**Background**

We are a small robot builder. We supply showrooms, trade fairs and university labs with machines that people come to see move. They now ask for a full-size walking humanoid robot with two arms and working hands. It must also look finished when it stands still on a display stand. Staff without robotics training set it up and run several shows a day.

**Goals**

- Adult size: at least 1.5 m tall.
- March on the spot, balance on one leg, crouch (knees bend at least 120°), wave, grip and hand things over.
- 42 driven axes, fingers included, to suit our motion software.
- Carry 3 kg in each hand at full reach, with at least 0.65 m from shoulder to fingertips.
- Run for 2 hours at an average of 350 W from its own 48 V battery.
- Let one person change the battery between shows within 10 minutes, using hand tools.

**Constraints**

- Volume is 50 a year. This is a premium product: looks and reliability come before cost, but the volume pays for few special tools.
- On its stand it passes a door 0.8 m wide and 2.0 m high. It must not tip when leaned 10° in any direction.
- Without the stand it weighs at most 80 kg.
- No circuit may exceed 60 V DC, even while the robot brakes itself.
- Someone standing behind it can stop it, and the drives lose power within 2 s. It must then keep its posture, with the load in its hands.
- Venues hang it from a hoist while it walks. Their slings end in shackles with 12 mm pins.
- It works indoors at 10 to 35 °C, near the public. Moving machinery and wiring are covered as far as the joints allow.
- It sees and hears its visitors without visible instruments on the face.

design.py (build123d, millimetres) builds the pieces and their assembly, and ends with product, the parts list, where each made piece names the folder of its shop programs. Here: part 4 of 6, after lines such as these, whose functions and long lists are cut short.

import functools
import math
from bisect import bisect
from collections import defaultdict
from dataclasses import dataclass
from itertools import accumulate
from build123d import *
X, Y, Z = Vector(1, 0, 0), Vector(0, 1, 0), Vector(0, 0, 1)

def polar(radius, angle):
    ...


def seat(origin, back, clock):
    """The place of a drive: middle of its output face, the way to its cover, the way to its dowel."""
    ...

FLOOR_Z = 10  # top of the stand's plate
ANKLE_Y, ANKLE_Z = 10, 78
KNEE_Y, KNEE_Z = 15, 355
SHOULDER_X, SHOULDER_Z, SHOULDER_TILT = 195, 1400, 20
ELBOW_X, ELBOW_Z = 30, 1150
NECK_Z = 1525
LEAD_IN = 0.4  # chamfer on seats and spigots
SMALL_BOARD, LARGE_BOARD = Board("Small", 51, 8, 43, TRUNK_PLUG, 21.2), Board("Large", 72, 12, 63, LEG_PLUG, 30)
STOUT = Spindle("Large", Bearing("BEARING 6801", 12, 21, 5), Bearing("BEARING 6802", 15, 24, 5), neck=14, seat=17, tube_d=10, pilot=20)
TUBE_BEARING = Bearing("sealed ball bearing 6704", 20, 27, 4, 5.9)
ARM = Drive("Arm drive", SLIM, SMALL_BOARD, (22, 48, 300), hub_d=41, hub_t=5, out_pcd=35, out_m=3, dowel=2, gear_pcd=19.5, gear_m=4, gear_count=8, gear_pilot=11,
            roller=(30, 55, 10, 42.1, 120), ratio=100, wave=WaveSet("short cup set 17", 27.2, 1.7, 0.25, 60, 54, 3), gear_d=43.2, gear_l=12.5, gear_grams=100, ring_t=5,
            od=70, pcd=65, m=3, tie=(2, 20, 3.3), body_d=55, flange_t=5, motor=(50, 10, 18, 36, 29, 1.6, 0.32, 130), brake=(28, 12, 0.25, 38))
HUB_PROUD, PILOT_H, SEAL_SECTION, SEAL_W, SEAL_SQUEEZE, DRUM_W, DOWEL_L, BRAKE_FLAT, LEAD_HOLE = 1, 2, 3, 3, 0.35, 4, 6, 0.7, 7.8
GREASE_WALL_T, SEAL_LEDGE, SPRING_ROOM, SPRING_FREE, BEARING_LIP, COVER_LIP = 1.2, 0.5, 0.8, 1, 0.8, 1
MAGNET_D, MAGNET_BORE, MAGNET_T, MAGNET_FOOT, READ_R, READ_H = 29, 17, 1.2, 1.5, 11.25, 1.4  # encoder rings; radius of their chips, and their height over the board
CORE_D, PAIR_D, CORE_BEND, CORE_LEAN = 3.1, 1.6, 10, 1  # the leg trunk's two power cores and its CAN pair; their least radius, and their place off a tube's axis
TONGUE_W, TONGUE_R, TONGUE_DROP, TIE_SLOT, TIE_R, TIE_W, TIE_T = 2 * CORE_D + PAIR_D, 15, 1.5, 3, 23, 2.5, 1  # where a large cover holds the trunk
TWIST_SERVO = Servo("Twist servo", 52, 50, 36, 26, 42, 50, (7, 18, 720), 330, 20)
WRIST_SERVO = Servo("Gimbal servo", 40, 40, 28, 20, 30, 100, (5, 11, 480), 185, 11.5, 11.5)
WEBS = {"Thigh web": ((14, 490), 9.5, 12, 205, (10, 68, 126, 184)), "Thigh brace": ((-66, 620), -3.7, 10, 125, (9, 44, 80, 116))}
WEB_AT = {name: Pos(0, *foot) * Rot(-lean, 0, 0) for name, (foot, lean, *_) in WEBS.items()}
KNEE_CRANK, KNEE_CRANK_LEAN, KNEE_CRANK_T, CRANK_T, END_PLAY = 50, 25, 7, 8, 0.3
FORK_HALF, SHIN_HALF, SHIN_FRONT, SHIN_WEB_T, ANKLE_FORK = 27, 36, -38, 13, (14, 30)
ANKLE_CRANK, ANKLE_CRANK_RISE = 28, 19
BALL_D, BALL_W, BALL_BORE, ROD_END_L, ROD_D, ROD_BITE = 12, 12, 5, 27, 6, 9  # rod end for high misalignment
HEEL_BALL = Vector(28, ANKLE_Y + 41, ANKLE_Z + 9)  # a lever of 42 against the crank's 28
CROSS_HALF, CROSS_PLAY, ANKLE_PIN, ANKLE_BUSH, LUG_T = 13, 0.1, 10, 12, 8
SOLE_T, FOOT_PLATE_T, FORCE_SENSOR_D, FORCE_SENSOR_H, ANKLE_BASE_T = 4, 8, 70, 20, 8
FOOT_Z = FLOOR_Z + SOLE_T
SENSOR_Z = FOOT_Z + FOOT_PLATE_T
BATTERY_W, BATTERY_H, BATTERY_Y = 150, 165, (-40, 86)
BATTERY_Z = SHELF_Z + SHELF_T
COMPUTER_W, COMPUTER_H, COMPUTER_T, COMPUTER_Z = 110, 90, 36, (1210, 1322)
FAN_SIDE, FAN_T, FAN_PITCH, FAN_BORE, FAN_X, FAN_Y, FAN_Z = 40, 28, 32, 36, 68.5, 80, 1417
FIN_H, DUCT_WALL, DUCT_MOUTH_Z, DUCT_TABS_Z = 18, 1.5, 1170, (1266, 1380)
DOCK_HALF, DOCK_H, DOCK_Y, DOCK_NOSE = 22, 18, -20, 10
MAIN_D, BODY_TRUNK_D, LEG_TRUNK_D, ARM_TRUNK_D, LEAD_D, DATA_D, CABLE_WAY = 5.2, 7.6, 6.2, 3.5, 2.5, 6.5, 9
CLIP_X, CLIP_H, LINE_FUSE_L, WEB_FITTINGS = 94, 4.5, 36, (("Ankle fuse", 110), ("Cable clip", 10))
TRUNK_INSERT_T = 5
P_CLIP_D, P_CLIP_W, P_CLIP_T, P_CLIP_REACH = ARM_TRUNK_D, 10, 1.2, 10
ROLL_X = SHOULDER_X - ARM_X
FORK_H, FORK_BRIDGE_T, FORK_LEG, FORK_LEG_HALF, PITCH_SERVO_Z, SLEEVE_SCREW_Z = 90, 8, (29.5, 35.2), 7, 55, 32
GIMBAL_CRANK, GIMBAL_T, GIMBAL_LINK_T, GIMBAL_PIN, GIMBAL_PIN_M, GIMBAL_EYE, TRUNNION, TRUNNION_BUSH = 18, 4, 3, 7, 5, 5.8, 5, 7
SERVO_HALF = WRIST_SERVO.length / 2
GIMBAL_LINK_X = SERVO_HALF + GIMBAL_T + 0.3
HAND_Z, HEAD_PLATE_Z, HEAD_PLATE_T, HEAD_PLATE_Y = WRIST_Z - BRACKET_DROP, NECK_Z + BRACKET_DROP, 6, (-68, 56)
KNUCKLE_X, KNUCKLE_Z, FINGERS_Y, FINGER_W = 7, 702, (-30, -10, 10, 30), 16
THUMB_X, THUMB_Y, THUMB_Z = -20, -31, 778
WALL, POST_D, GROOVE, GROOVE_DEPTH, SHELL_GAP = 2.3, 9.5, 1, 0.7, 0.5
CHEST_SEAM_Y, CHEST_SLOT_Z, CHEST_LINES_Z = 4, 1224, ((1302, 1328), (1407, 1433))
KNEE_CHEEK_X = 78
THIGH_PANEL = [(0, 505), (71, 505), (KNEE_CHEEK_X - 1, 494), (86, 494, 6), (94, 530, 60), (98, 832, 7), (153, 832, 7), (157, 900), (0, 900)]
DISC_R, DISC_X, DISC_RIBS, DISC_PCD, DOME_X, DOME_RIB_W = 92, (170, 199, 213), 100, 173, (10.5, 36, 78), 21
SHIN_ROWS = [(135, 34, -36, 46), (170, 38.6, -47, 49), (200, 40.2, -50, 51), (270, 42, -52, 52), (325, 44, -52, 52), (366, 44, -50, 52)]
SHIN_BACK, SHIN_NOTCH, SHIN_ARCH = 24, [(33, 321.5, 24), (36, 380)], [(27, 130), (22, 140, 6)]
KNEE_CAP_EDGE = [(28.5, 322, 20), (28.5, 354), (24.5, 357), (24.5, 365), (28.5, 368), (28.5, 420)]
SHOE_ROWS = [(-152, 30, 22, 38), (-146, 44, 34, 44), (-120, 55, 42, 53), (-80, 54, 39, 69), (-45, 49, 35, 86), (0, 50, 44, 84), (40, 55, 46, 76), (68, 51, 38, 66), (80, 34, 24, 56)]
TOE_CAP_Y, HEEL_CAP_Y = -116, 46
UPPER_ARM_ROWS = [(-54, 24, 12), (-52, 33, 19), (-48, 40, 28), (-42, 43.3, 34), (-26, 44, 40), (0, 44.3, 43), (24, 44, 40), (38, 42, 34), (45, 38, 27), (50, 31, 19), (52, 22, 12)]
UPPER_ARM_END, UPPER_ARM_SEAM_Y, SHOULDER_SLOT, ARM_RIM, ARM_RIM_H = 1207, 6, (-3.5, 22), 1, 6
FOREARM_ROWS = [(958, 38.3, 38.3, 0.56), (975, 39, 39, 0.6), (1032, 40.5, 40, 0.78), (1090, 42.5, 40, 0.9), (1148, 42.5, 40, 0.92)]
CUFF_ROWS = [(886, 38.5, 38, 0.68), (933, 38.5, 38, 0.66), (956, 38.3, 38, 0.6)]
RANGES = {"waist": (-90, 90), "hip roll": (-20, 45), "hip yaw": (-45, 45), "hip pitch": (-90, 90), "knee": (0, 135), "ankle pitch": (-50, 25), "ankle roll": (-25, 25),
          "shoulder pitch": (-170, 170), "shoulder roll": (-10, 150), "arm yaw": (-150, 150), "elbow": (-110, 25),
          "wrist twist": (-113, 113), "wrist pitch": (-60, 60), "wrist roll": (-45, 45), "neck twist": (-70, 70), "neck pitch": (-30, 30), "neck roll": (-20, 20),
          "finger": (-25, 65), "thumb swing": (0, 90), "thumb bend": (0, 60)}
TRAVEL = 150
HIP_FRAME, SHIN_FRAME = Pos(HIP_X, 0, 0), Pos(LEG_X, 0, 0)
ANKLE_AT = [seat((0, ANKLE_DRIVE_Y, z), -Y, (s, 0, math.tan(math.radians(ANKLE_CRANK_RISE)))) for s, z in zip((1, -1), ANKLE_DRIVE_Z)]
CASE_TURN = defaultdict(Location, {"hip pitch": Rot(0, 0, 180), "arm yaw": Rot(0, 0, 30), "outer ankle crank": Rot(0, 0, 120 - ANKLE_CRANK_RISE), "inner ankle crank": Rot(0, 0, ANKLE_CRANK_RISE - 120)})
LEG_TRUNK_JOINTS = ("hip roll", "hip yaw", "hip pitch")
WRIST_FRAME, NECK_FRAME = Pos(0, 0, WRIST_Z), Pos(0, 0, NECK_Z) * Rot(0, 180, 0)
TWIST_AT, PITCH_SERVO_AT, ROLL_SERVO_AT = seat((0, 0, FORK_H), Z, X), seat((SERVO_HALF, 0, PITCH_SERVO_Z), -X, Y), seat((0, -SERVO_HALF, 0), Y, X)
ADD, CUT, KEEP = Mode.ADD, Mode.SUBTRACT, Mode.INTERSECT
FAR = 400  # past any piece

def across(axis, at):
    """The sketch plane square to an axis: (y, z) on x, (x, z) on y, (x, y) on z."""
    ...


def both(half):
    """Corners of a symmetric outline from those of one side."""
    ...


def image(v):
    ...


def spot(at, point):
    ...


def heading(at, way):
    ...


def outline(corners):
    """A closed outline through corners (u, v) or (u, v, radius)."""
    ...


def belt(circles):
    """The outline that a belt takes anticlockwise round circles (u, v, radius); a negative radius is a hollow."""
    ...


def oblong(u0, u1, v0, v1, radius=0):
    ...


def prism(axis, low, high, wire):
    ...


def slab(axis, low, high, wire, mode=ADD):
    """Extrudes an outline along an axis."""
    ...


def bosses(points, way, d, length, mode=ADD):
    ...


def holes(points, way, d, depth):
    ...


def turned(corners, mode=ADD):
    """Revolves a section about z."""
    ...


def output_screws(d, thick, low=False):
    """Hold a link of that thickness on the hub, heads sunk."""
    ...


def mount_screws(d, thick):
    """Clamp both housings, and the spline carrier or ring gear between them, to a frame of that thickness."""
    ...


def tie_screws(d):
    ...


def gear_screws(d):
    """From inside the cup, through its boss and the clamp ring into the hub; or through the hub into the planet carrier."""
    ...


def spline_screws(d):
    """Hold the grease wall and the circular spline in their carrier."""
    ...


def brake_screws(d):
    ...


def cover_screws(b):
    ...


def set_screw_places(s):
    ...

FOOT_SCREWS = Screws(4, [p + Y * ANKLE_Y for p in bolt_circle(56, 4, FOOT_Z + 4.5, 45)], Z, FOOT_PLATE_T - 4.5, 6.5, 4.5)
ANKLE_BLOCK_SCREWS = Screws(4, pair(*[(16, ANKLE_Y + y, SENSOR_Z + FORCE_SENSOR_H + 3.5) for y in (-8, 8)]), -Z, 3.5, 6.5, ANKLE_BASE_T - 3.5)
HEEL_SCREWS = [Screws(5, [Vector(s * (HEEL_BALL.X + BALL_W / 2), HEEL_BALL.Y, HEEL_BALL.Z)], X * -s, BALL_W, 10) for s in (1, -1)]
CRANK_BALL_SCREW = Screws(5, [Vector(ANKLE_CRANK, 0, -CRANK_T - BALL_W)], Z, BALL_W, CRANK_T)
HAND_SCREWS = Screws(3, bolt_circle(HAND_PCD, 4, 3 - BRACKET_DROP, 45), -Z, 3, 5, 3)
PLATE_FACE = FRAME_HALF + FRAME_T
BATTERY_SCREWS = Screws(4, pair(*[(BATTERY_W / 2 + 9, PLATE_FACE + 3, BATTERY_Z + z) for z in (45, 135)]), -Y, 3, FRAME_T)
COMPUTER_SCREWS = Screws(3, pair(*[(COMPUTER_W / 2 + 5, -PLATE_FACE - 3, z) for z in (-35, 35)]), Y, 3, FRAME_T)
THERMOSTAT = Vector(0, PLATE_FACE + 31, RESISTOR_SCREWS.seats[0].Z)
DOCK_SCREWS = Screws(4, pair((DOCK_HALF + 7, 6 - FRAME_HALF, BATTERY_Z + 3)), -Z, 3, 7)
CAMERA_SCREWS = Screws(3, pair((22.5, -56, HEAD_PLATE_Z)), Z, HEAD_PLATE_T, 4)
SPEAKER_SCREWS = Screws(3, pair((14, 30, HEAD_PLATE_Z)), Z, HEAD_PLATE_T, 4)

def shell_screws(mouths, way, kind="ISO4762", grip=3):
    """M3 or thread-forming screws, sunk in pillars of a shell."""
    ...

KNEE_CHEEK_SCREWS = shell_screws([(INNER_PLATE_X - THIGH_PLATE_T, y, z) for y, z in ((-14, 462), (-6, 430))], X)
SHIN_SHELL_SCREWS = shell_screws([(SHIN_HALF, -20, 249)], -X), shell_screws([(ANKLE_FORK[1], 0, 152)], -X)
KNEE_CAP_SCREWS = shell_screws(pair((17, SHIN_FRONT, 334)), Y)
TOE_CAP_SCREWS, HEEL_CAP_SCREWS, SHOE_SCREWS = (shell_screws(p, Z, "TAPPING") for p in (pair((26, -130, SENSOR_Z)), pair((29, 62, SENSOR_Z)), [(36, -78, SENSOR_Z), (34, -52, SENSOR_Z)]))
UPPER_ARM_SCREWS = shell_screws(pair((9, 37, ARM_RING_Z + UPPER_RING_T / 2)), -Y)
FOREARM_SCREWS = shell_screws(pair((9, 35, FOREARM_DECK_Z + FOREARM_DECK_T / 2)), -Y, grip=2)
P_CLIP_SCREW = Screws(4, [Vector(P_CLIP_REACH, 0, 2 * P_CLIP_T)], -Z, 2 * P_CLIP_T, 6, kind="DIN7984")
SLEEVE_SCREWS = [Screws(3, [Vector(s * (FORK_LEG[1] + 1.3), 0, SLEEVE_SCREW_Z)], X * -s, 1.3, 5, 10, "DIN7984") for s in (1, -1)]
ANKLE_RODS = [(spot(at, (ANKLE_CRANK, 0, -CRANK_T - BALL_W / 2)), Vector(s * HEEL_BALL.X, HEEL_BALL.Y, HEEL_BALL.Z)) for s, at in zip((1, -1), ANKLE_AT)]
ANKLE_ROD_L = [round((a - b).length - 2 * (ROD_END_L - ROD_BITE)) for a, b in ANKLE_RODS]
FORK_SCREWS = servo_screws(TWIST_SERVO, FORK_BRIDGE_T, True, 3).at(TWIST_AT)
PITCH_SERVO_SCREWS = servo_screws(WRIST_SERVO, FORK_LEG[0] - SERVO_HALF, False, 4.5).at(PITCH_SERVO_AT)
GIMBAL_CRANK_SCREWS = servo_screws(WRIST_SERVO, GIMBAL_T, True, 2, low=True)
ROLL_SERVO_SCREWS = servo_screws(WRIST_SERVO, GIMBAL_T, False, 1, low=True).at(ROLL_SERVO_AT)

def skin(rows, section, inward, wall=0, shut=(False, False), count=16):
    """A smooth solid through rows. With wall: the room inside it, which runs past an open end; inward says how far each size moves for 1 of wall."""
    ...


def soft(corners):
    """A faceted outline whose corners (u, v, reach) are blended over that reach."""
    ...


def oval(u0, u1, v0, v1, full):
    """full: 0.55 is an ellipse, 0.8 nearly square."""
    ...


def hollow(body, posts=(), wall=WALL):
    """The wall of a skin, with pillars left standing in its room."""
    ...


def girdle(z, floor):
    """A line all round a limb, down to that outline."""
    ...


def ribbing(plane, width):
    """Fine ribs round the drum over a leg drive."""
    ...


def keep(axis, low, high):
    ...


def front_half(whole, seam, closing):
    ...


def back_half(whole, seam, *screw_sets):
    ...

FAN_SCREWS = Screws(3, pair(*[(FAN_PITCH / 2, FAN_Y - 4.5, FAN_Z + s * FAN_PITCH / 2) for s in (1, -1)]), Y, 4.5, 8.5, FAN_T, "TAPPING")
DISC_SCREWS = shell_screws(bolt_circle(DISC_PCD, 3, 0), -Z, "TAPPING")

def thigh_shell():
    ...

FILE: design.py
@functools.cache
def make_knee_cheek():
    with BuildPart() as cheek:
        add(thigh_shell())
        keep("x", 0, KNEE_CHEEK_X - SHELL_GAP)
        slab("y", -FAR, FAR, Pos(-SHELL_GAP, 0) * outline(THIGH_PANEL), CUT)
        KNEE_CHEEK_SCREWS.clear()
    return cheek.part


def make_hip_disc():
    rim, top = DISC_X[1] - DISC_X[0], DISC_X[2] - DISC_X[0]
    body = lambda wall=0: Solid.revolve(Plane.XZ * Face(outline([(0, -wall), (DISC_R - 1.3 * wall, -wall), (DISC_R - 1.3 * wall, rim - wall / 2), (DISC_R - 8, rim + 6 - wall, 8), (44, top - wall, 150), (0, top - wall)])), 360, Axis.Z)
    with BuildPart() as disc:
        hollow(body, DISC_SCREWS.posts())
        ribbing(Plane.XY.offset(3), rim - 8)
        girdle(rim - 3, Wire.make_circle(DISC_R - GROOVE_DEPTH))
        holes([(0, 0, top - WALL + 1)], -Z, 2 * LARGE_BOARD.window_r, WALL)  # room for the trunk
        DISC_SCREWS.clear()
    return disc.part


# ---- Shin and foot
def make_knee_cap():
    side = [(-47, 322), (-48, 365, 60), (-36, 402, 30), (-21, 415), (-19, 412), (-33, 399, 28), (-44.5, 365, 58), (-43.5, 322)]
    with BuildPart() as cap:
        slab("x", -FAR, FAR, outline(side))
        slab("y", -FAR, FAR, outline(both(KNEE_CAP_EDGE)), KEEP)
        slab("x", -17, 17, outline([(-46, 350), (-51, 362, 10), (-40, 404, 32), (-23, 417), (-21, 414), (-35, 400, 28)]))  # raised band
        bosses(KNEE_CAP_SCREWS.mouths, -Y, POST_D, 7)
        KNEE_CAP_SCREWS.clear()
    return cap.part


@functools.cache
def shin_skin(wall=0):
    return skin(SHIN_ROWS, lambda z, w, front, back: Pos(0, 0, z) * soft(both([(w - 8, front, 9), (w, front + 12, 8), (w, back, 6)])), (-1, 1, -1), wall, count=12)


@functools.cache
def make_shin_shell():
    with BuildPart() as shell:
        hollow(shin_skin, [post for screws in SHIN_SHELL_SCREWS for post in screws.posts()])
        slab("x", 0.2, FAR, outline([(-FAR, 0), (SHIN_BACK, 0), (SHIN_BACK, 140), (60, 226), (60, 258), (SHIN_BACK, 312, 20), (-6, 338, 14), (-12, 372, 4), (-34, 350, 20), (-60, 340), (-FAR, 340)]), KEEP)
        for edge in (SHIN_NOTCH, SHIN_ARCH):
            slab("y", -FAR, -20, outline(both(edge)), CUT)
        for screws in SHIN_SHELL_SCREWS:
            screws.clear()
    return shell.part


@functools.cache
def shoe_skin(wall=0):
    section = lambda y, w, crown, top: across("y", y) * soft(both([(w, -10 - wall, 2), (w, top - (top - FOOT_Z) * 0.45, 10), (crown, top, 5)]))
    return skin(SHOE_ROWS, section, (-1, -0.7, -1), wall, (True, True), 22)


@functools.cache
def shoe_shell():
    with BuildPart() as shell:
        hollow(shoe_skin, [post for screws in (TOE_CAP_SCREWS, HEEL_CAP_SCREWS, SHOE_SCREWS) for post in screws.posts(0, FAR)])
        keep("z", FOOT_Z, FAR)
        slab("z", SENSOR_Z + FORCE_SENSOR_H, FAR, outline(both([(33, -43, 5), (41.5, 5, 40), (41.5, 54, 8), (24, 54), (24, 61, 2)])), CUT)
        for screws in (TOE_CAP_SCREWS, HEEL_CAP_SCREWS, SHOE_SCREWS):
            screws.tap()
    return shell.part


def toe_cap_room():
    return prism("x", -FAR, FAR, outline([(-FAR, 0), (-84, 0), (-100, 38), (-FAR, 38)])).fuse(prism("z", 0, FAR, outline(both([(FAR, -FAR), (FAR, TOE_CAP_Y - 12), (38, TOE_CAP_Y - 12), (34, TOE_CAP_Y, 6)]))))


def make_toe_cap():
    with BuildPart() as cap:
        add(shoe_shell())
        add(toe_cap_room(), mode=KEEP)
    return cap.part


def make_heel_cap():
    with BuildPart() as cap:
        add(shoe_shell())
        keep("y", HEEL_CAP_Y, FAR)
    return cap.part


@functools.cache
def make_shoe_side():
    with BuildPart() as side:
        add(shoe_shell())
        slab("z", 0, FAR, oblong(0.2, FAR, -FAR, HEEL_CAP_Y - 0.3), KEEP)
        add(Pos(0, 0.3, 0.3) * toe_cap_room(), mode=CUT)
    return side.part


# ---- Arm
UPPER_ARM_CLOSING = shell_screws([(25, UPPER_ARM_SEAM_Y, 1296), (-25, UPPER_ARM_SEAM_Y, 1296), (24, UPPER_ARM_SEAM_Y, 1345)], -Y, "TAPPING")


@functools.cache
def upper_arm_skin(wall=0, proud=0):
    end, rows = UPPER_ARM_END - wall - proud, [(y + proud * y / UPPER_ARM_ROWS[-1][0], cap, half + proud) for y, cap, half in UPPER_ARM_ROWS]
    section = lambda y, cap, half: across("y", y) * belt([(-half, end, 0), (half, end, 0), (-50, 1325, 50 + half), (ROLL_X, SHOULDER_Z, cap), (-62, 1322, half - 62)])
    return skin(rows, section, (-1, -1), wall, (True, True), 20)


@functools.cache
def upper_arm_shell():
    edge = [(-57, UPPER_ARM_END + 9), (-27, UPPER_ARM_END - 1)]  # clears the bent forearm
    with BuildPart() as shell:
        add(upper_arm_skin(proud=ARM_RIM))
        slab("x", -FAR, FAR, outline([*[(y, z + ARM_RIM_H) for y, z in edge], (FAR, edge[1][1] + ARM_RIM_H), (FAR, ELBOW_Z), (edge[0][0], ELBOW_Z)]), KEEP)  # a raised rim
        hollow(upper_arm_skin, UPPER_ARM_SCREWS.posts() + UPPER_ARM_CLOSING.posts(ahead=FAR))
        swing = [(0, 0), *[polar(80, angle) for angle in (15, 90, 170, 246)]]  # of the shoulder link
        slab("x", -FAR, FAR, outline([*edge, (edge[1][0], ELBOW_Z), (edge[0][0], ELBOW_Z)]), CUT)
        keep("z", UPPER_ARM_END, NECK_Z)
        slab("y", *SHOULDER_SLOT, outline([(ROLL_X + u, SHOULDER_Z + v) for u, v in swing]), CUT)
    return shell.part


@functools.cache
def make_upper_arm_front():
    return front_half(upper_arm_shell(), UPPER_ARM_SEAM_Y, UPPER_ARM_CLOSING)


@functools.cache
def make_upper_arm_back():
    return back_half(upper_arm_shell(), UPPER_ARM_SEAM_Y, UPPER_ARM_SCREWS, UPPER_ARM_CLOSING)


def sleeve_skin(rows):
    return lambda wall=0: skin(rows, lambda z, w, d, full: Pos(0, 0, z) * oval(-w, w, -d, d, full), (-1, -1, 0), wall, count=2 * len(rows))

@functools.cache
def make_forearm_shell():
    with BuildPart() as shell:
        hollow(sleeve_skin(FOREARM_ROWS), FOREARM_SCREWS.posts(), 2)
        slab("y", -FAR, FAR, outline(both([(35, 1111, 16), (41, ELBOW_Z + 2)])), CUT)
        FOREARM_SCREWS.clear()
    return shell.part


def make_cuff():
    with BuildPart() as cuff:
        hollow(sleeve_skin(CUFF_ROWS), [post for screws in SLEEVE_SCREWS for post in screws.at(WRIST_FRAME).posts()], 2)
        slab("x", -FAR, FAR, outline(both([(12, CUFF_ROWS[0][0] + 0.5, 8), (22, 917, 5), (FAR, 917), (FAR, ELBOW_Z)])), KEEP)
        z, w, d, full = CUFF_ROWS[1]
        girdle(z, oval(GROOVE_DEPTH - w, w - GROOVE_DEPTH, GROOVE_DEPTH - d, d - GROOVE_DEPTH, full))
        for screws in SLEEVE_SCREWS:
            screws.at(WRIST_FRAME).clear()
    return cuff.part


# ======== Bought hand ========
PALM_ROWS = [(712, -3, 17, 40, 0.85), (745, -5, 19, 41, 0.85), (792, -7, 20, 38, 0.8), (812, -15, 20, 28, 0.66), (838, -24, 24, 25, 0.56), (HAND_Z - 8, -25, 25, 25, 0.55)]
PALM_SCREWS = [(7, -38.5, 718), (12, -38.5, 742), (12, -35, 790)]
KNUCKLE_LUG, FINGER_PIN, HAND_RING_D, HAND_RING_H = 6, 3, 52, 9


@functools.cache
def make_palm():
    with BuildPart() as palm:
        add(skin(PALM_ROWS, lambda z, inner, outer, half, full: Pos(0, 0, z) * oval(inner, outer, -half, half, full), (), count=14))
        z, inner, outer, half, full = PALM_ROWS[3]
        girdle(z, oval(inner + GROOVE, outer - GROOVE, GROOVE - half, half - GROOVE, full))  # the wrist's cover ends here
        bosses([(0, 0, HAND_Z)], -Z, HAND_RING_D, HAND_RING_H)
        holes([(0, -HAND_RING_D / 2, HAND_Z - HAND_RING_H / 2)], Y, 4, 2)  # the ring's sunk set screw
        holes(PALM_SCREWS, -Y, 3, PALM_ROWS[0][3])  # the back cover's sunk screws
        for y in FINGERS_Y:
            slab("y", y - KNUCKLE_LUG / 2, y + KNUCKLE_LUG / 2, belt([(KNUCKLE_X, KNUCKLE_Z, 4.5), (KNUCKLE_X, KNUCKLE_Z + 12, 4.5)]))
            bosses([(KNUCKLE_X, y - FINGER_W / 2, KNUCKLE_Z)], Y, FINGER_PIN, FINGER_W)
        slab("z", THUMB_Z + 26, THUMB_Z + 31, belt([(THUMB_X, THUMB_Y, 6), (0, -16, 9)]))
        bosses([(THUMB_X, THUMB_Y, THUMB_Z + 26)], -Z, 5, 14)
        HAND_SCREWS.at(WRIST_FRAME).tap(6)
    return palm.part


def make_finger_link():
    """The origin is the knuckle."""
    with BuildPart() as link:
        slab("y", -FINGER_W / 2, FINGER_W / 2, belt([(0, 0, 8), (-14, -27, 7)]))
        fillet(link.edges().filter_by(Axis.Y, reverse=True), 2.5)
        holes([(0, -KNUCKLE_LUG / 2 - 0.1, 0)], Y, 19, KNUCKLE_LUG + 0.2)
        holes([(0, -FINGER_W / 2, 0)], Y, FINGER_PIN + 0.06, FINGER_W)
    return link.part


def make_finger_tip():
    with BuildPart() as tip:
        slab("y", 0.5 - FINGER_W / 2, FINGER_W / 2 - 0.5, belt([(-10, -12, 6.5), (-27, -21, -6), (-37, -48, 5.5), (-17, -32, 7.5)]))
        fillet(tip.edges().filter_by(Axis.Y, reverse=True), 4)
        slab("y", -FINGER_W, FINGER_W, belt([(0, 0, 8), (-14, -27, 7)]), CUT)
    return tip.part


def make_thumb_base():
    """The origin is where the thumb bends."""
    with BuildPart() as base:
        slab("z", 11, 25.9, oblong(-10, 10, -10, 10, 6))
        slab("y", -KNUCKLE_LUG / 2, KNUCKLE_LUG / 2, belt([(0, 0, 4.5), (0, 8, 4.5)]))
        bosses([(0, -9, 0)], Y, FINGER_PIN, 18)
        holes([(0, 0, 26)], -Z, 5.06, 14.1)
    return base.part


def make_thumb():
    with BuildPart() as thumb:
        slab("y", -9, 9, belt([(0, 0, 10), (-2, -34, 9), (1, -60, 7)]))
        fillet(thumb.edges().filter_by(Axis.Y, reverse=True), 4)
        holes([(0, -KNUCKLE_LUG / 2 - 0.1, 0)], Y, 23, KNUCKLE_LUG + 0.2)
        holes([(0, -9, 0)], Y, FINGER_PIN + 0.06, 18)
    return thumb.part


# ======== Bought electrics ========
def make_battery():
    with BuildPart() as pack:
        slab("y", *BATTERY_Y, oblong(-BATTERY_W / 2, BATTERY_W / 2, BATTERY_Z, BATTERY_Z + BATTERY_H, 8))
        for p in BATTERY_SCREWS.seats[::2]:
            slab("y", PLATE_FACE, p.Y, oblong(-p.X - 7, p.X + 7, p.Z - 10, p.Z + 10, 4))
        slab("y", BATTERY_Y[1] - 14, BATTERY_Y[1], oblong(-40, 40, BATTERY_Z + 120, BATTERY_Z + 145, 8), CUT)  # grip
        slab("y", BATTERY_Y[0], DOCK_Y + SHELL_GAP, oblong(-DOCK_HALF - 15, DOCK_HALF + 15, BATTERY_Z, BATTERY_Z + DOCK_H + 2), CUT)
        slab("y", DOCK_Y, DOCK_Y + DOCK_NOSE + 1, dock_nose(), CUT)  # its contacts
        BATTERY_SCREWS.clear()
    return pack.part


def dock_nose():
    return oblong(4 - DOCK_HALF, DOCK_HALF - 4, BATTERY_Z + 4, BATTERY_Z + DOCK_H - 3, 3)


def make_battery_dock():
    """The pack slides onto its nose, which floats by 1 mm."""
    ear = DOCK_SCREWS.seats[0]
    with BuildPart() as dock:
        slab("y", DOCK_Y, DOCK_Y + DOCK_NOSE, dock_nose())
        chamfer(dock.edges().group_by(Axis.Y)[-1], 1.5)
        slab("z", BATTERY_Z, BATTERY_Z + DOCK_H, oblong(-DOCK_HALF, DOCK_HALF, ear.Y - 5, DOCK_Y, 2))
        slab("z", BATTERY_Z, ear.Z, oblong(-ear.X - 6, ear.X + 6, ear.Y - 5, ear.Y + 5, 2))
        DOCK_SCREWS.clear()
    return dock.part


def make_computer():
    face = -PLATE_FACE
    with BuildPart() as computer:
        slab("y", face - COMPUTER_T, face, oblong(-COMPUTER_W / 2, COMPUTER_W / 2, -COMPUTER_H / 2, COMPUTER_H / 2, 4))
        slab("y", face - 3, face, oblong(-COMPUTER_W / 2 - 10, COMPUTER_W / 2 + 10, -41, 41, 4))
        with BuildSketch(across("y", face - COMPUTER_T + FIN_H)):  # fins
            with GridLocations(8, 0, 12, 1):
                Rectangle(5, COMPUTER_H)
        extrude(amount=FIN_H, mode=CUT)
        COMPUTER_SCREWS.clear()
    return computer.part


def make_flanged_unit(screws, length, width, height):
    """A closed unit between two screw ears: contactor, fuse holder, converter, relay, resistor, inertial unit."""
    a, b = screws.mouths
    with BuildPart() as unit:
        with BuildSketch(Plane((a + b) / 2, x_dir=b - a, z_dir=-screws.way)):
            RectangleRounded(length, width, 3)
        extrude(amount=height)
        with BuildSketch(Plane((a + b) / 2, x_dir=b - a, z_dir=-screws.way)):
            SlotCenterToCenter((b - a).length, 11)
        extrude(amount=screws.grip)
        screws.clear()
    return unit.part


def make_resistor_thermostat():
    """Part of the brake resistor as it is sold."""
    with BuildPart() as thermostat:
        bosses([THERMOSTAT], -Y, 16, 7)
    return thermostat.part


def make_camera():
    top = HEAD_PLATE_Z + HEAD_PLATE_T
    with BuildPart() as camera:
        slab("y", HEAD_PLATE_Y[0], HEAD_PLATE_Y[0] + 25, oblong(-45, 45, top, top + 25, 11))
        holes([(x, HEAD_PLATE_Y[0], top + 12.5) for x in (-32, -17, 4, 32)], Y, 9, 1)
        CAMERA_SCREWS.tap(6)
    return camera.part


def make_voice_unit():
    with BuildPart() as unit:
        bosses([(0, SPEAKER_SCREWS.seats[0].Y, HEAD_PLATE_Z + HEAD_PLATE_T)], Z, 42, 18)
        SPEAKER_SCREWS.tap(6)
    return unit.part


def make_chest_sensor():
    with BuildPart() as sensor:
        slab("y", -104, -94, oblong(SHELL_GAP - 40, 40 - SHELL_GAP, CHEST_SLOT_Z - 3, CHEST_SLOT_Z + 3 - SHELL_GAP, 2))
        slab("y", -110, -104, oblong(-14, 14, CHEST_SLOT_Z - 2.5, CHEST_SLOT_Z + 2.5, 2))
        bosses([(0, -110, CHEST_SLOT_Z)], -Y, 4.8, 12)
    return sensor.part


def make_grommet(panel):
    """The collar seats on z = 0."""
    with BuildPart() as grommet:
        turned([(CABLE_WAY - 2, -1), (CABLE_WAY + 3, -1), (CABLE_WAY + 3, 0), (CABLE_WAY + 0.3, 0), (CABLE_WAY + 0.3, panel, LEAD_IN), (CABLE_WAY - 2, panel)])
    return grommet.part


def make_cable_clip():
    """Its pad lies on y = 0. The tie is drawn as a closed ring"""
    with BuildPart() as clip:
        slab("y", 0, 2, oblong(-6, 6, -6, 6, 1))
        bosses([(0, CLIP_H, -1.25)], Z, ARM_TRUNK_D + 2.5, 2.5)
        holes([(0, CLIP_H, -1.25)], Z, ARM_TRUNK_D, 2.5)
    return clip.part


def make_trunk_insert():
    """Grips the leg trunk's cores in a link's pilot bore. Drawn free, and without its slit"""
    with BuildPart() as insert:
        turned([(0, -TRUNK_INSERT_T), (STOUT.pilot + 0.3, -TRUNK_INSERT_T), (STOUT.pilot + 0.3, 0, LEAD_IN), (0, 0)])
        with BuildSketch():
            SlotOverall(TONGUE_W, CORE_D)
        extrude(amount=-TRUNK_INSERT_T, mode=CUT)
    return insert.part


def make_p_clip():
    """Its legs lie on z = 0, and the cable along y. Drawn as it is closed on the cable"""
    r = P_CLIP_D / 2 + P_CLIP_T
    with BuildPart() as clip:
        slab("z", 0, 2 * P_CLIP_T, outline([(0, -P_CLIP_W / 2), (P_CLIP_REACH + 5, -P_CLIP_W / 2, 4), (P_CLIP_REACH + 5, P_CLIP_W / 2, 4), (0, P_CLIP_W / 2)]))
        slab("y", -P_CLIP_W / 2, P_CLIP_W / 2, belt([(0, r, r), (r, 0, 0)]))
        holes([(0, -P_CLIP_W / 2, r)], Y, P_CLIP_D, P_CLIP_W)
        P_CLIP_SCREW.clear()
    return clip.part


def make_line_fuse():
    """Its pad lies on y = 0."""
    with BuildPart() as holder:
        slab("y", 0, 11, oblong(-6, 6, -LINE_FUSE_L / 2, LINE_FUSE_L / 2, 2))
    return holder.part


def make_led_strip():
    with BuildPart() as strip:
        slab("y", 0, 2, oblong(-14, 14, -2.5, 2.5))
    return strip.part


def make_fan():
    with BuildPart() as fan:
        slab("y", FAN_Y - FAN_T, FAN_Y, oblong(-FAN_SIDE / 2, FAN_SIDE / 2, FAN_Z - FAN_SIDE / 2, FAN_Z + FAN_SIDE / 2, 4))
        with BuildSketch(across("y", FAN_Y)):
            with Locations((0, FAN_Z)):
                Circle(FAN_BORE / 2)
                Circle(9, mode=CUT)
                with PolarLocations(13.5, 5):
                    Rectangle(14, 1.5, rotation=25, mode=CUT)
        extrude(amount=FAN_T, mode=CUT)
        FAN_SCREWS.clear()
    return fan.part


def make_panel_unit(middle):
    """A button or socket whose middle stands at that height. The collar seats on z = 0."""
    with BuildPart() as unit:
        turned([(0, -16), (16, -16), (16, 0), (19, 0), (19, 2, 0.5), (12, 2), (12, middle), (0, middle)])
    return unit.part


def make_stop_button():
    """The collar seats on z = 0."""
    with BuildPart() as button:
        turned([(0, -30), (16, -30), (16, 0), (20, 0), (20, 5), (12, 5), (12, 13), (30, 13), (30, 27, 5), (0, 27)])
    return button.part


# ======== Putting it together ========
SIDES, FINGERS = ("left", "right"), ("index finger", "middle finger", "ring finger", "little finger")
BESIDE_THE_HIP = ("arm yaw", "wrist twist", "wrist roll", "thumb swing", "thumb bend", *FINGERS)  # the hanging hand must leave the hip disc first
places, bodies, screw_kinds = defaultdict(list), defaultdict(list), {}
joins, joints, loops, couples, drives, cables, order = [], [], [], [], [], [], []


class Bench:
    """Builds a group in one frame. Where it is mirrored, every place, direction and axis is the left side's image."""

    def __init__(self, name, side="", frame=Location(), steps=None, mirrored=None):
        self.name, self.side, self.frame, self.steps = f"{side} {name}".strip(), side, frame, [] if steps is None else steps
        self.mirrored = side == "right" if mirrored is None else mirrored

    def group(self, name, at=Location()):
        return Bench(name, self.side, self.frame * at, None, self.mirrored)

    def within(self, at):
        return Bench("", self.side, self.frame * at, self.steps, self.mirrored)

    def other_half(self):
        """The same bench with its own x reversed."""
        plane = Plane(self.frame)
        return Bench("", self.side, Plane(image(plane.origin), -image(plane.x_dir), image(plane.z_dir)).location, self.steps, not self.mirrored)

    def unmirrored(self):
        """For a group that is the same on both sides."""
        return self.other_half() if self.mirrored else self

    def flip(self, v):
        return image(v) if self.mirrored else v

    def point(self, p):
        return [round(c, 4) for c in self.flip(spot(self.frame, p))]

    def way(self, v):
        return [round(c, 6) for c in self.flip(heading(self.frame, v))]

    def body(self, name):
        return name if name in ("pelvis", "torso") else f"{self.side} {name}".strip()

    def copy(self, piece, body, at=Location(), even="y"):
        """even: the piece's own axis along which it is symmetric; "handed" if each side has its own piece."""
        plane = Plane(self.frame * at)
        x, z = (-1 if self.mirrored and even in axes else 1 for axes in (("x", "handed"), ("z",)))
        piece = f"{piece} {SIDES[self.mirrored]}" if even == "handed" else piece
        places[piece].append(Plane(self.flip(plane.origin), self.flip(plane.x_dir) * x, self.flip(plane.z_dir) * z).location)
        bodies[self.body(body)].append(f"{piece}-{len(places[piece])}")
        return bodies[self.body(body)][-1]

    def step(self, copies, source):
        """source: the way they come from, or a list of moves from their place outward."""
        how = {"path": [self.way(v) for v in source]} if isinstance(source, list) else {"from": self.way(source), "travel": TRAVEL}
        self.steps.append({"put": copies, **(how if self.steps else {})})
        return copies

    def put(self, piece, body, source=Z, at=Location(), even="y"):
        return self.step([self.copy(piece, body, at, even)], source)[0]

    def fit(self, group, source=Z):
        order.append({"group": group.name, "steps": group.steps})
        self.step(["@" + group.name], source)

    def screw(self, screws, body):
        screw_kinds[screws.name] = screws
        return self.step([self.copy(screws.name, body, Plane(Vector(p), z_dir=-screws.way).location) for p in screws.seats], [screws.way * -(screws.length + min(screws.sink, TRAVEL) + 5)])

    def bearing(self, piece, inner_body, outer_body, source, at):
        return self.step([self.copy(f"{piece} inner ring", inner_body, at), self.copy(f"{piece} outer ring", outer_body, at)], source)

    def connector(self, kind, board, body, at):
        join(self.step([self.copy(f"{kind.name} socket", body, at), self.copy(f"{kind.name} plug", body, at)], heading(at, Z))[0], board, "solder")

    def grommets(self, piece, plate, body, points, way):
        for copy in self.step([self.copy(piece, body, seat(p, way, Z)) for p in points], [way * -15]):
            join(copy, plate, "press")

    def dowels(self, d, holder, body, points, way):
        """Pressed half into their holder, which faces that way."""
        pins = self.step([self.copy(f"Dowel {d.dowel}", body, seat(p - way * d.dowel_l / 2, way, Z)) for p in points], [way * 2 * d.dowel_l])
        for pin in pins:
            join(pin, holder, "press")
        return pins

    def stop(self, body, point, way):
        """A point on a cable's way."""
        return [self.body(body), self.point(point), self.way(Vector(way).normalized())]

    def hinge(self, name, on, moves, at, axis, span=None, by=None, rating=None, **more):
        joints.append({"name": self.body(name), "type": "hinge", "on": self.body(on), "moves": self.body(moves), "at": self.point(at),
                       "axis": self.way(-axis if self.mirrored else axis), **({"range": list(span)} if span else {})})
        if name in BESIDE_THE_HIP:
            joints[-1]["after"] = {self.body("shoulder roll"): 25}
        if by:
            drives.append({"joint": self.body(name), "by": by, **dict(zip(("rated", "peak", "speed"), rating)), **more})


def join(a, b, how):
    joins.append([a, b, how])


def build_drive(bench, name, d, at, case, output, source=Z, sense=1):
    """One drive from its parts, fitted to the bench's work. sense: +1 if its joint's angle turns the hub about the drive's own +z. Gives stator and rotor, and the hub."""
    h, s, n, rotor = bench.group(f"{name} drive", at), d.spindle, d.name, f"{name} rotor"
    b = h.within(CASE_TURN[name])  # h lies with the hub, b with the case
    housing = b.put(f"{n} bearing housing", case)
    b.bearing(f"{n} roller bearing", output, case, Z, Pos(0, 0, d.hub_t))
    join(b.put(f"{n} seal", case, -Z, Pos(0, 0, HUB_PROUD + 0.5)), housing, "press")
    hub = h.put(f"{n} hub", output, -Z)
    join(h.put(f"Dowel {d.dowel}", output, -Z, Pos(d.dowels[0] - Z * d.dowel_l / 2)), hub, "press")
    join(h.put(f"{n} cable tube", output), hub, "press")
    h.put(f"{s.name} preload spring", output, Z, Pos(0, 0, d.front_z - SPRING_ROOM))
    front = h.bearing(f"{s.name} front bearing", rotor, output, Z, Pos(0, 0, d.front_z))
    if d.wave:
        h.put(f"{n} clamp ring", output)
        b.put(f"{n} spline carrier", case)
    gear = b.step([b.copy(f"{n} reducer ring", case), h.copy(f"{n} reducer output", output)], Z)
    h.screw(gear_screws(d), output)
    spindle = b.group(f"{name} spindle")
    shaft = spindle.put(f"{n} rotor shaft", rotor)
    partition = b.group(f"{name} grease wall", Pos(0, 0, d.motor_z))
    wall = partition.put(f"Grease wall {d.grease_wall_d}", case)
    join(partition.put(f"{s.name} shaft seal", case, Z, seat((0, 0, SEAL_LEDGE + SEAL_W), -Z, X)), wall, "press")
    spindle.fit(partition, -Z)
    gear_input = spindle.put(f"{n} reducer input", rotor, -Z)
    magnets = spindle.put(f"{n} rotor", rotor, Z, Pos(0, 0, d.rotor_z))
    b.fit(spindle)
    if d.wave:
        b.screw(spline_screws(d), case)
    else:
        join(wall, gear[0], "glue")
    motor = b.group(f"{name} motor")
    can = motor.put(f"{n} motor housing", case)
    back = motor.bearing(f"{s.name} rotor bearing", rotor, case, -Z, Pos(0, 0, d.wall_z))
    stator = motor.put(f"{n} stator", case, -Z, Pos(0, 0, d.stack_z))
    motor.step([motor.copy(f"{n} brake", case), motor.copy(f"{n} brake disc", rotor)], -Z)
    motor.screw(brake_screws(d), case)
    b.fit(motor)  # pressed on by the rear bearing's inner ring, through the housing's open back
    b.screw(tie_screws(d), case)
    g = b.group(f"{name} rotor encoder", Pos(0, 0, d.bearing_end))
    join(g.put(f"{s.name} rotor encoder hub", rotor), g.put("Encoder magnet", rotor, Z, Pos(0, 0, MAGNET_FOOT)), "glue")
    b.fit(g)
    b.put(f"{d.board.name} insulator", case, Z, Pos(0, 0, d.back_z))
    board = b.put(f"{d.board.name} driver board", case, Z, Pos(0, 0, d.back_z + d.board.film))
    for side in (1, -1):
        b.connector(d.board.plug, board, case, Pos(side * d.board.socket_r, 0, d.board_top))
    encoder = Pos(0, 0, d.board_top + READ_H)
    g = b.group(f"{name} output encoder", encoder)
    join(g.put(f"{s.name} output encoder hub", output), g.put("Encoder magnet", output, -Z), "glue")
    b.fit(g)
    for place in set_screw_places(s):
        b.put("Set screw", output, [heading(place, Z) * 12], encoder * place)
    b.step([b.copy("Cover spacer", case, Pos(p + Z * d.board_top)) for p in d.board.screws], Z)
    g = b.group(f"{name} cover")
    cover = g.put(f"{d.board.name} drive cover", case, Z, Pos(0, 0, d.back_z))
    join(g.bearing("Tube bearing", output, case, -Z, Pos(0, 0, d.length - COVER_LIP - TUBE_BEARING.w))[1], cover, "glue")
    if name in LEG_TRUNK_JOINTS:
        join(g.put("Trunk tie", case, [X * 6, Z * 20], Pos(TIE_R, 0, d.length - TONGUE_DROP)), cover, "tie")
    b.fit(g)
    b.screw(cover_screws(d.board).at(Pos(0, 0, d.back_z)), case)
    joins.extend([[back[1], can, "glue"], [front[0], shaft, "glue"], [back[0], shaft, "press"], [gear_input, shaft, "press"], [magnets, shaft, "glue"], [stator, can, "glue"]])
    b.hinge(rotor, case, rotor, (0, 0, d.wall_z), Z)
    couples.append({"follows": b.body(rotor), "drive": b.body(name), "ratio": sense * d.ratio * (-1 if d.wave else 1), "between": [gear_input, gear[1]], "unit": True})
    lay_motor_leads(b, d, case)
    bench.fit(h, source)
    return [stator, magnets], hub


def driven_joint(bench, name, d, at, on, moves, axis, source=Z, rides=False):
    """A hinge with its drive on the axis. rides: the drive's case is on the moving link."""
    sense = round(heading(at, Z).dot(axis)) * (-1 if rides else 1)
    by, _ = build_drive(bench, name, d, at, *((moves, on) if rides else (on, moves)), source, sense)
    bench.hinge(name, on, moves, at.position, axis, RANGES[name], by, d.rating, brake=True)


def build_gimbal(b, name, on, moves):
    """Fork, pitch servo, link, yoke and roll servo, in the gimbal's frame. Leaves the bracket to its caller."""
    fork, yoke, crank, link = (f"{name} {part}" for part in ("fork", "yoke", "crank", "link"))
    servo = lambda bench, s, at, case, output, source: bench.step([bench.copy(f"{s.name} case", case, at), bench.copy(f"{s.name} output", output, at)], source)
    twist = servo(b, TWIST_SERVO, TWIST_AT, on, fork, Z)
    frame = b.put("Gimbal fork", fork, -Z)
    b.screw(FORK_SCREWS, fork)
    trunnions = [seat((s * FORK_LEG[0], 0, 0), X * s, Y) for s in (1, -1)]
    for at in trunnions:
        join(b.put("Trunnion bush", fork, heading(at, Z), at), frame, "press")
    g = b.group(f"{name} pitch servo")
    pitch = servo(g, WRIST_SERVO, PITCH_SERVO_AT, fork, crank, Z)
    g.put("Gimbal crank", crank, X, PITCH_SERVO_AT)
    g.screw(GIMBAL_CRANK_SCREWS.at(PITCH_SERVO_AT), crank)
    b.fit(g, [X * 2, Y * TRAVEL])
    b.screw(PITCH_SERVO_SCREWS, fork)
    g = b.group(f"{name} roll servo")
    g.put("Gimbal yoke", yoke)
    roll = servo(g, WRIST_SERVO, ROLL_SERVO_AT, yoke, moves, -Y)
    g.screw(ROLL_SERVO_SCREWS, yoke)
    b.fit(g, -Z)
    for at in trunnions:
        b.put("Trunnion screw", yoke, heading(at, Z), at * Pos(0, 0, -0.2))
    b.put("Gimbal link", link, Y, seat((GIMBAL_LINK_X, GIMBAL_CRANK, 0), X, Z))
    for body, z in ((yoke, 0), (crank, PITCH_SERVO_Z)):
        b.put("Link screw", body, X, seat((SERVO_HALF + GIMBAL_T, GIMBAL_CRANK, z), X, Z))
    pin = Vector(GIMBAL_LINK_X + GIMBAL_LINK_T / 2, GIMBAL_CRANK, 0)
    b.hinge(f"{name} twist", on, fork, TWIST_AT.position, Z, RANGES[f"{name} twist"], twist, TWIST_SERVO.rating)
    b.hinge(f"{name} pitch", fork, yoke, (0, 0, 0), X, RANGES[f"{name} pitch"], pitch, WRIST_SERVO.rating)
    b.hinge(f"{name} roll", yoke, moves, ROLL_SERVO_AT.position, Y, RANGES[f"{name} roll"], roll, WRIST_SERVO.rating)
    b.hinge(crank, fork, crank, PITCH_SERVO_AT.position, X)
    b.hinge(link, yoke, link, pin, X)
    loops.append({"between": [b.body(link), b.body(crank)], "at": b.point(pin + Z * PITCH_SERVO_Z), "axis": b.way(X)})


def build_foot(shin):
    b = shin.group("foot")
    plate = b.put("Foot plate", "foot", even="x")
    b.put("Force sensor", "foot", even="x")
    b.screw(FOOT_SCREWS, "foot")
    block = b.put("Ankle block", "foot", even="x")
    b.screw(ANKLE_BLOCK_SCREWS, "foot")
    pins = [seat(Vector(0, ANKLE_Y, ANKLE_Z) + way * CROSS_HALF, way, Z) for way in (Y, -Y)]
    for at in pins:
        join(b.put("Ankle bush", "foot", [heading(at, -Z) * 12, Z * 40], at), block, "press")
    b.put("Ankle cross", "ankle cross", Z, Pos(0, ANKLE_Y, ANKLE_Z))
    for at in pins:
        b.put("Ankle screw", "ankle cross", heading(at, Z), at * Pos(0, 0, -CROSS_PLAY))
    shin.fit(b, -Z)
    return plate


def build_shin(leg):
    b, ankle, motors = leg.group("shin", SHIN_FRAME), Vector(0, ANKLE_Y, ANKLE_Z), []
    frame = b.put("Shin frame", "shin", even="handed")
    pins = [seat(ankle + way * CROSS_HALF, way, Z) for way in (X, -X)]
    for at, s in zip(pins, (1, -1)):
        join(b.bearing("Knee bearing", "thigh", "shin", X * s, seat((s * FORK_HALF, KNEE_Y, KNEE_Z), X * -s, Z))[1], frame, "press")
        join(b.put("Ankle bush", "shin", [X * -12 * s, Z * -40], at), frame, "press")
    for name, at in zip(("outer", "inner"), ANKLE_AT):
        crank = f"{name} ankle crank"
        motors.append(build_drive(b, crank, ARM, at, "shin", crank, Y)[0])
        b.screw(mount_screws(ARM, SHIN_WEB_T).at(at * CASE_TURN[crank]), "shin")
        b.put("Ankle crank", crank, Y, at)
        b.screw(output_screws(ARM, CRANK_T).at(at), crank)
        b.hinge(crank, "shin", crank, at.position, -Y)
    plate = build_foot(b)
    for at in pins:
        b.put("Ankle screw", "ankle cross", heading(at, Z), at * Pos(0, 0, -CROSS_PLAY))
    for name, piece, at, (top, heel), length, screw in zip(("outer", "inner"), ("Long ankle rod", "Short ankle rod"), ANKLE_AT, ANKLE_RODS, ANKLE_ROD_L, HEEL_SCREWS):
        rod, crank, up = f"{name} ankle rod", f"{name} ankle crank", (top - heel).normalized()
        g = b.group(rod)
        g.put(piece, rod, at=seat((top + heel) / 2 - up * length / 2, up, up.cross(Y)))
        for centre, way, bolt, body in ((top, up, Y, crank), (heel, -up, X, "foot")):
            eye = seat(centre, way, way.cross(bolt))
            g.put("Lock nut", rod, way, eye * Pos(0, 0, -ROD_END_L - 3.2))
            g.step([g.copy("Rod end", rod, eye), g.copy("Rod end ball", body, seat(centre, Z, Z.cross(bolt)))], way)
        b.fit(g, Y)
        b.screw(CRANK_BALL_SCREW.at(at), crank)
        b.screw(screw, "foot")
        joints.append({"name": b.body(rod), "type": "ball", "on": b.body(crank), "moves": b.body(rod), "at": b.point(top), "axis": b.way(Y), "range": {"tilt": [-30, 30], "lean": [-30, 30], "turn": [-90, 90]}})
        loops.append({"between": [b.body(rod), b.body("foot")], "type": "ball", "at": b.point(heel), "axis": b.way(X)})
    paired = lambda ratio: (2 * ratio * ARM.rating[0], 2 * ratio * ARM.rating[1], ARM.rating[2] / ratio)
    pitch, roll = round(math.hypot(HEEL_BALL.Y - ANKLE_Y, HEEL_BALL.Z - ANKLE_Z)) / ANKLE_CRANK, HEEL_BALL.X / ANKLE_CRANK
    b.hinge("ankle pitch", "shin", "ankle cross", ankle, X, RANGES["ankle pitch"], motors[0], paired(pitch), brake=True, **{"with": b.body("ankle roll")})
    b.hinge("ankle roll", "ankle cross", "foot", ankle, Y, RANGES["ankle roll"], motors[1], paired(roll), brake=True, **{"with": b.body("ankle pitch")})
    for half in (b, b.other_half()):
        half.put("Shoe side", "foot", X, even="handed")
        half.screw(SHOE_SCREWS, "foot")
    for piece, way, screws in (("Toe cap", -Y, TOE_CAP_SCREWS), ("Heel cap", Y, HEEL_CAP_SCREWS)):
        b.put(piece, "foot", way, even="x")
        b.screw(screws, "foot")
    join(b.put("Sole", "foot", -Z, Pos(0, 0, FLOOR_Z), "x"), plate, "glue")
    b.put("Knee cap", "shin", -Y, even="x")
    b.screw(KNEE_CAP_SCREWS, "shin")
    for half in (b, b.other_half()):
        half.put("Shin shell", "shin", X, even="handed")
        for screws in SHIN_SHELL_SCREWS:
            half.screw(screws, "shin")
    leg.fit(b, -Z)
    return frame


def on_web(along):
    """A place on the front of the thigh web, y pointing away from it."""
    return WEB_AT["Thigh web"] * Pos(CLIP_X, -WEBS["Thigh web"][2] / 2, along) * Rot(0, 0, 180)
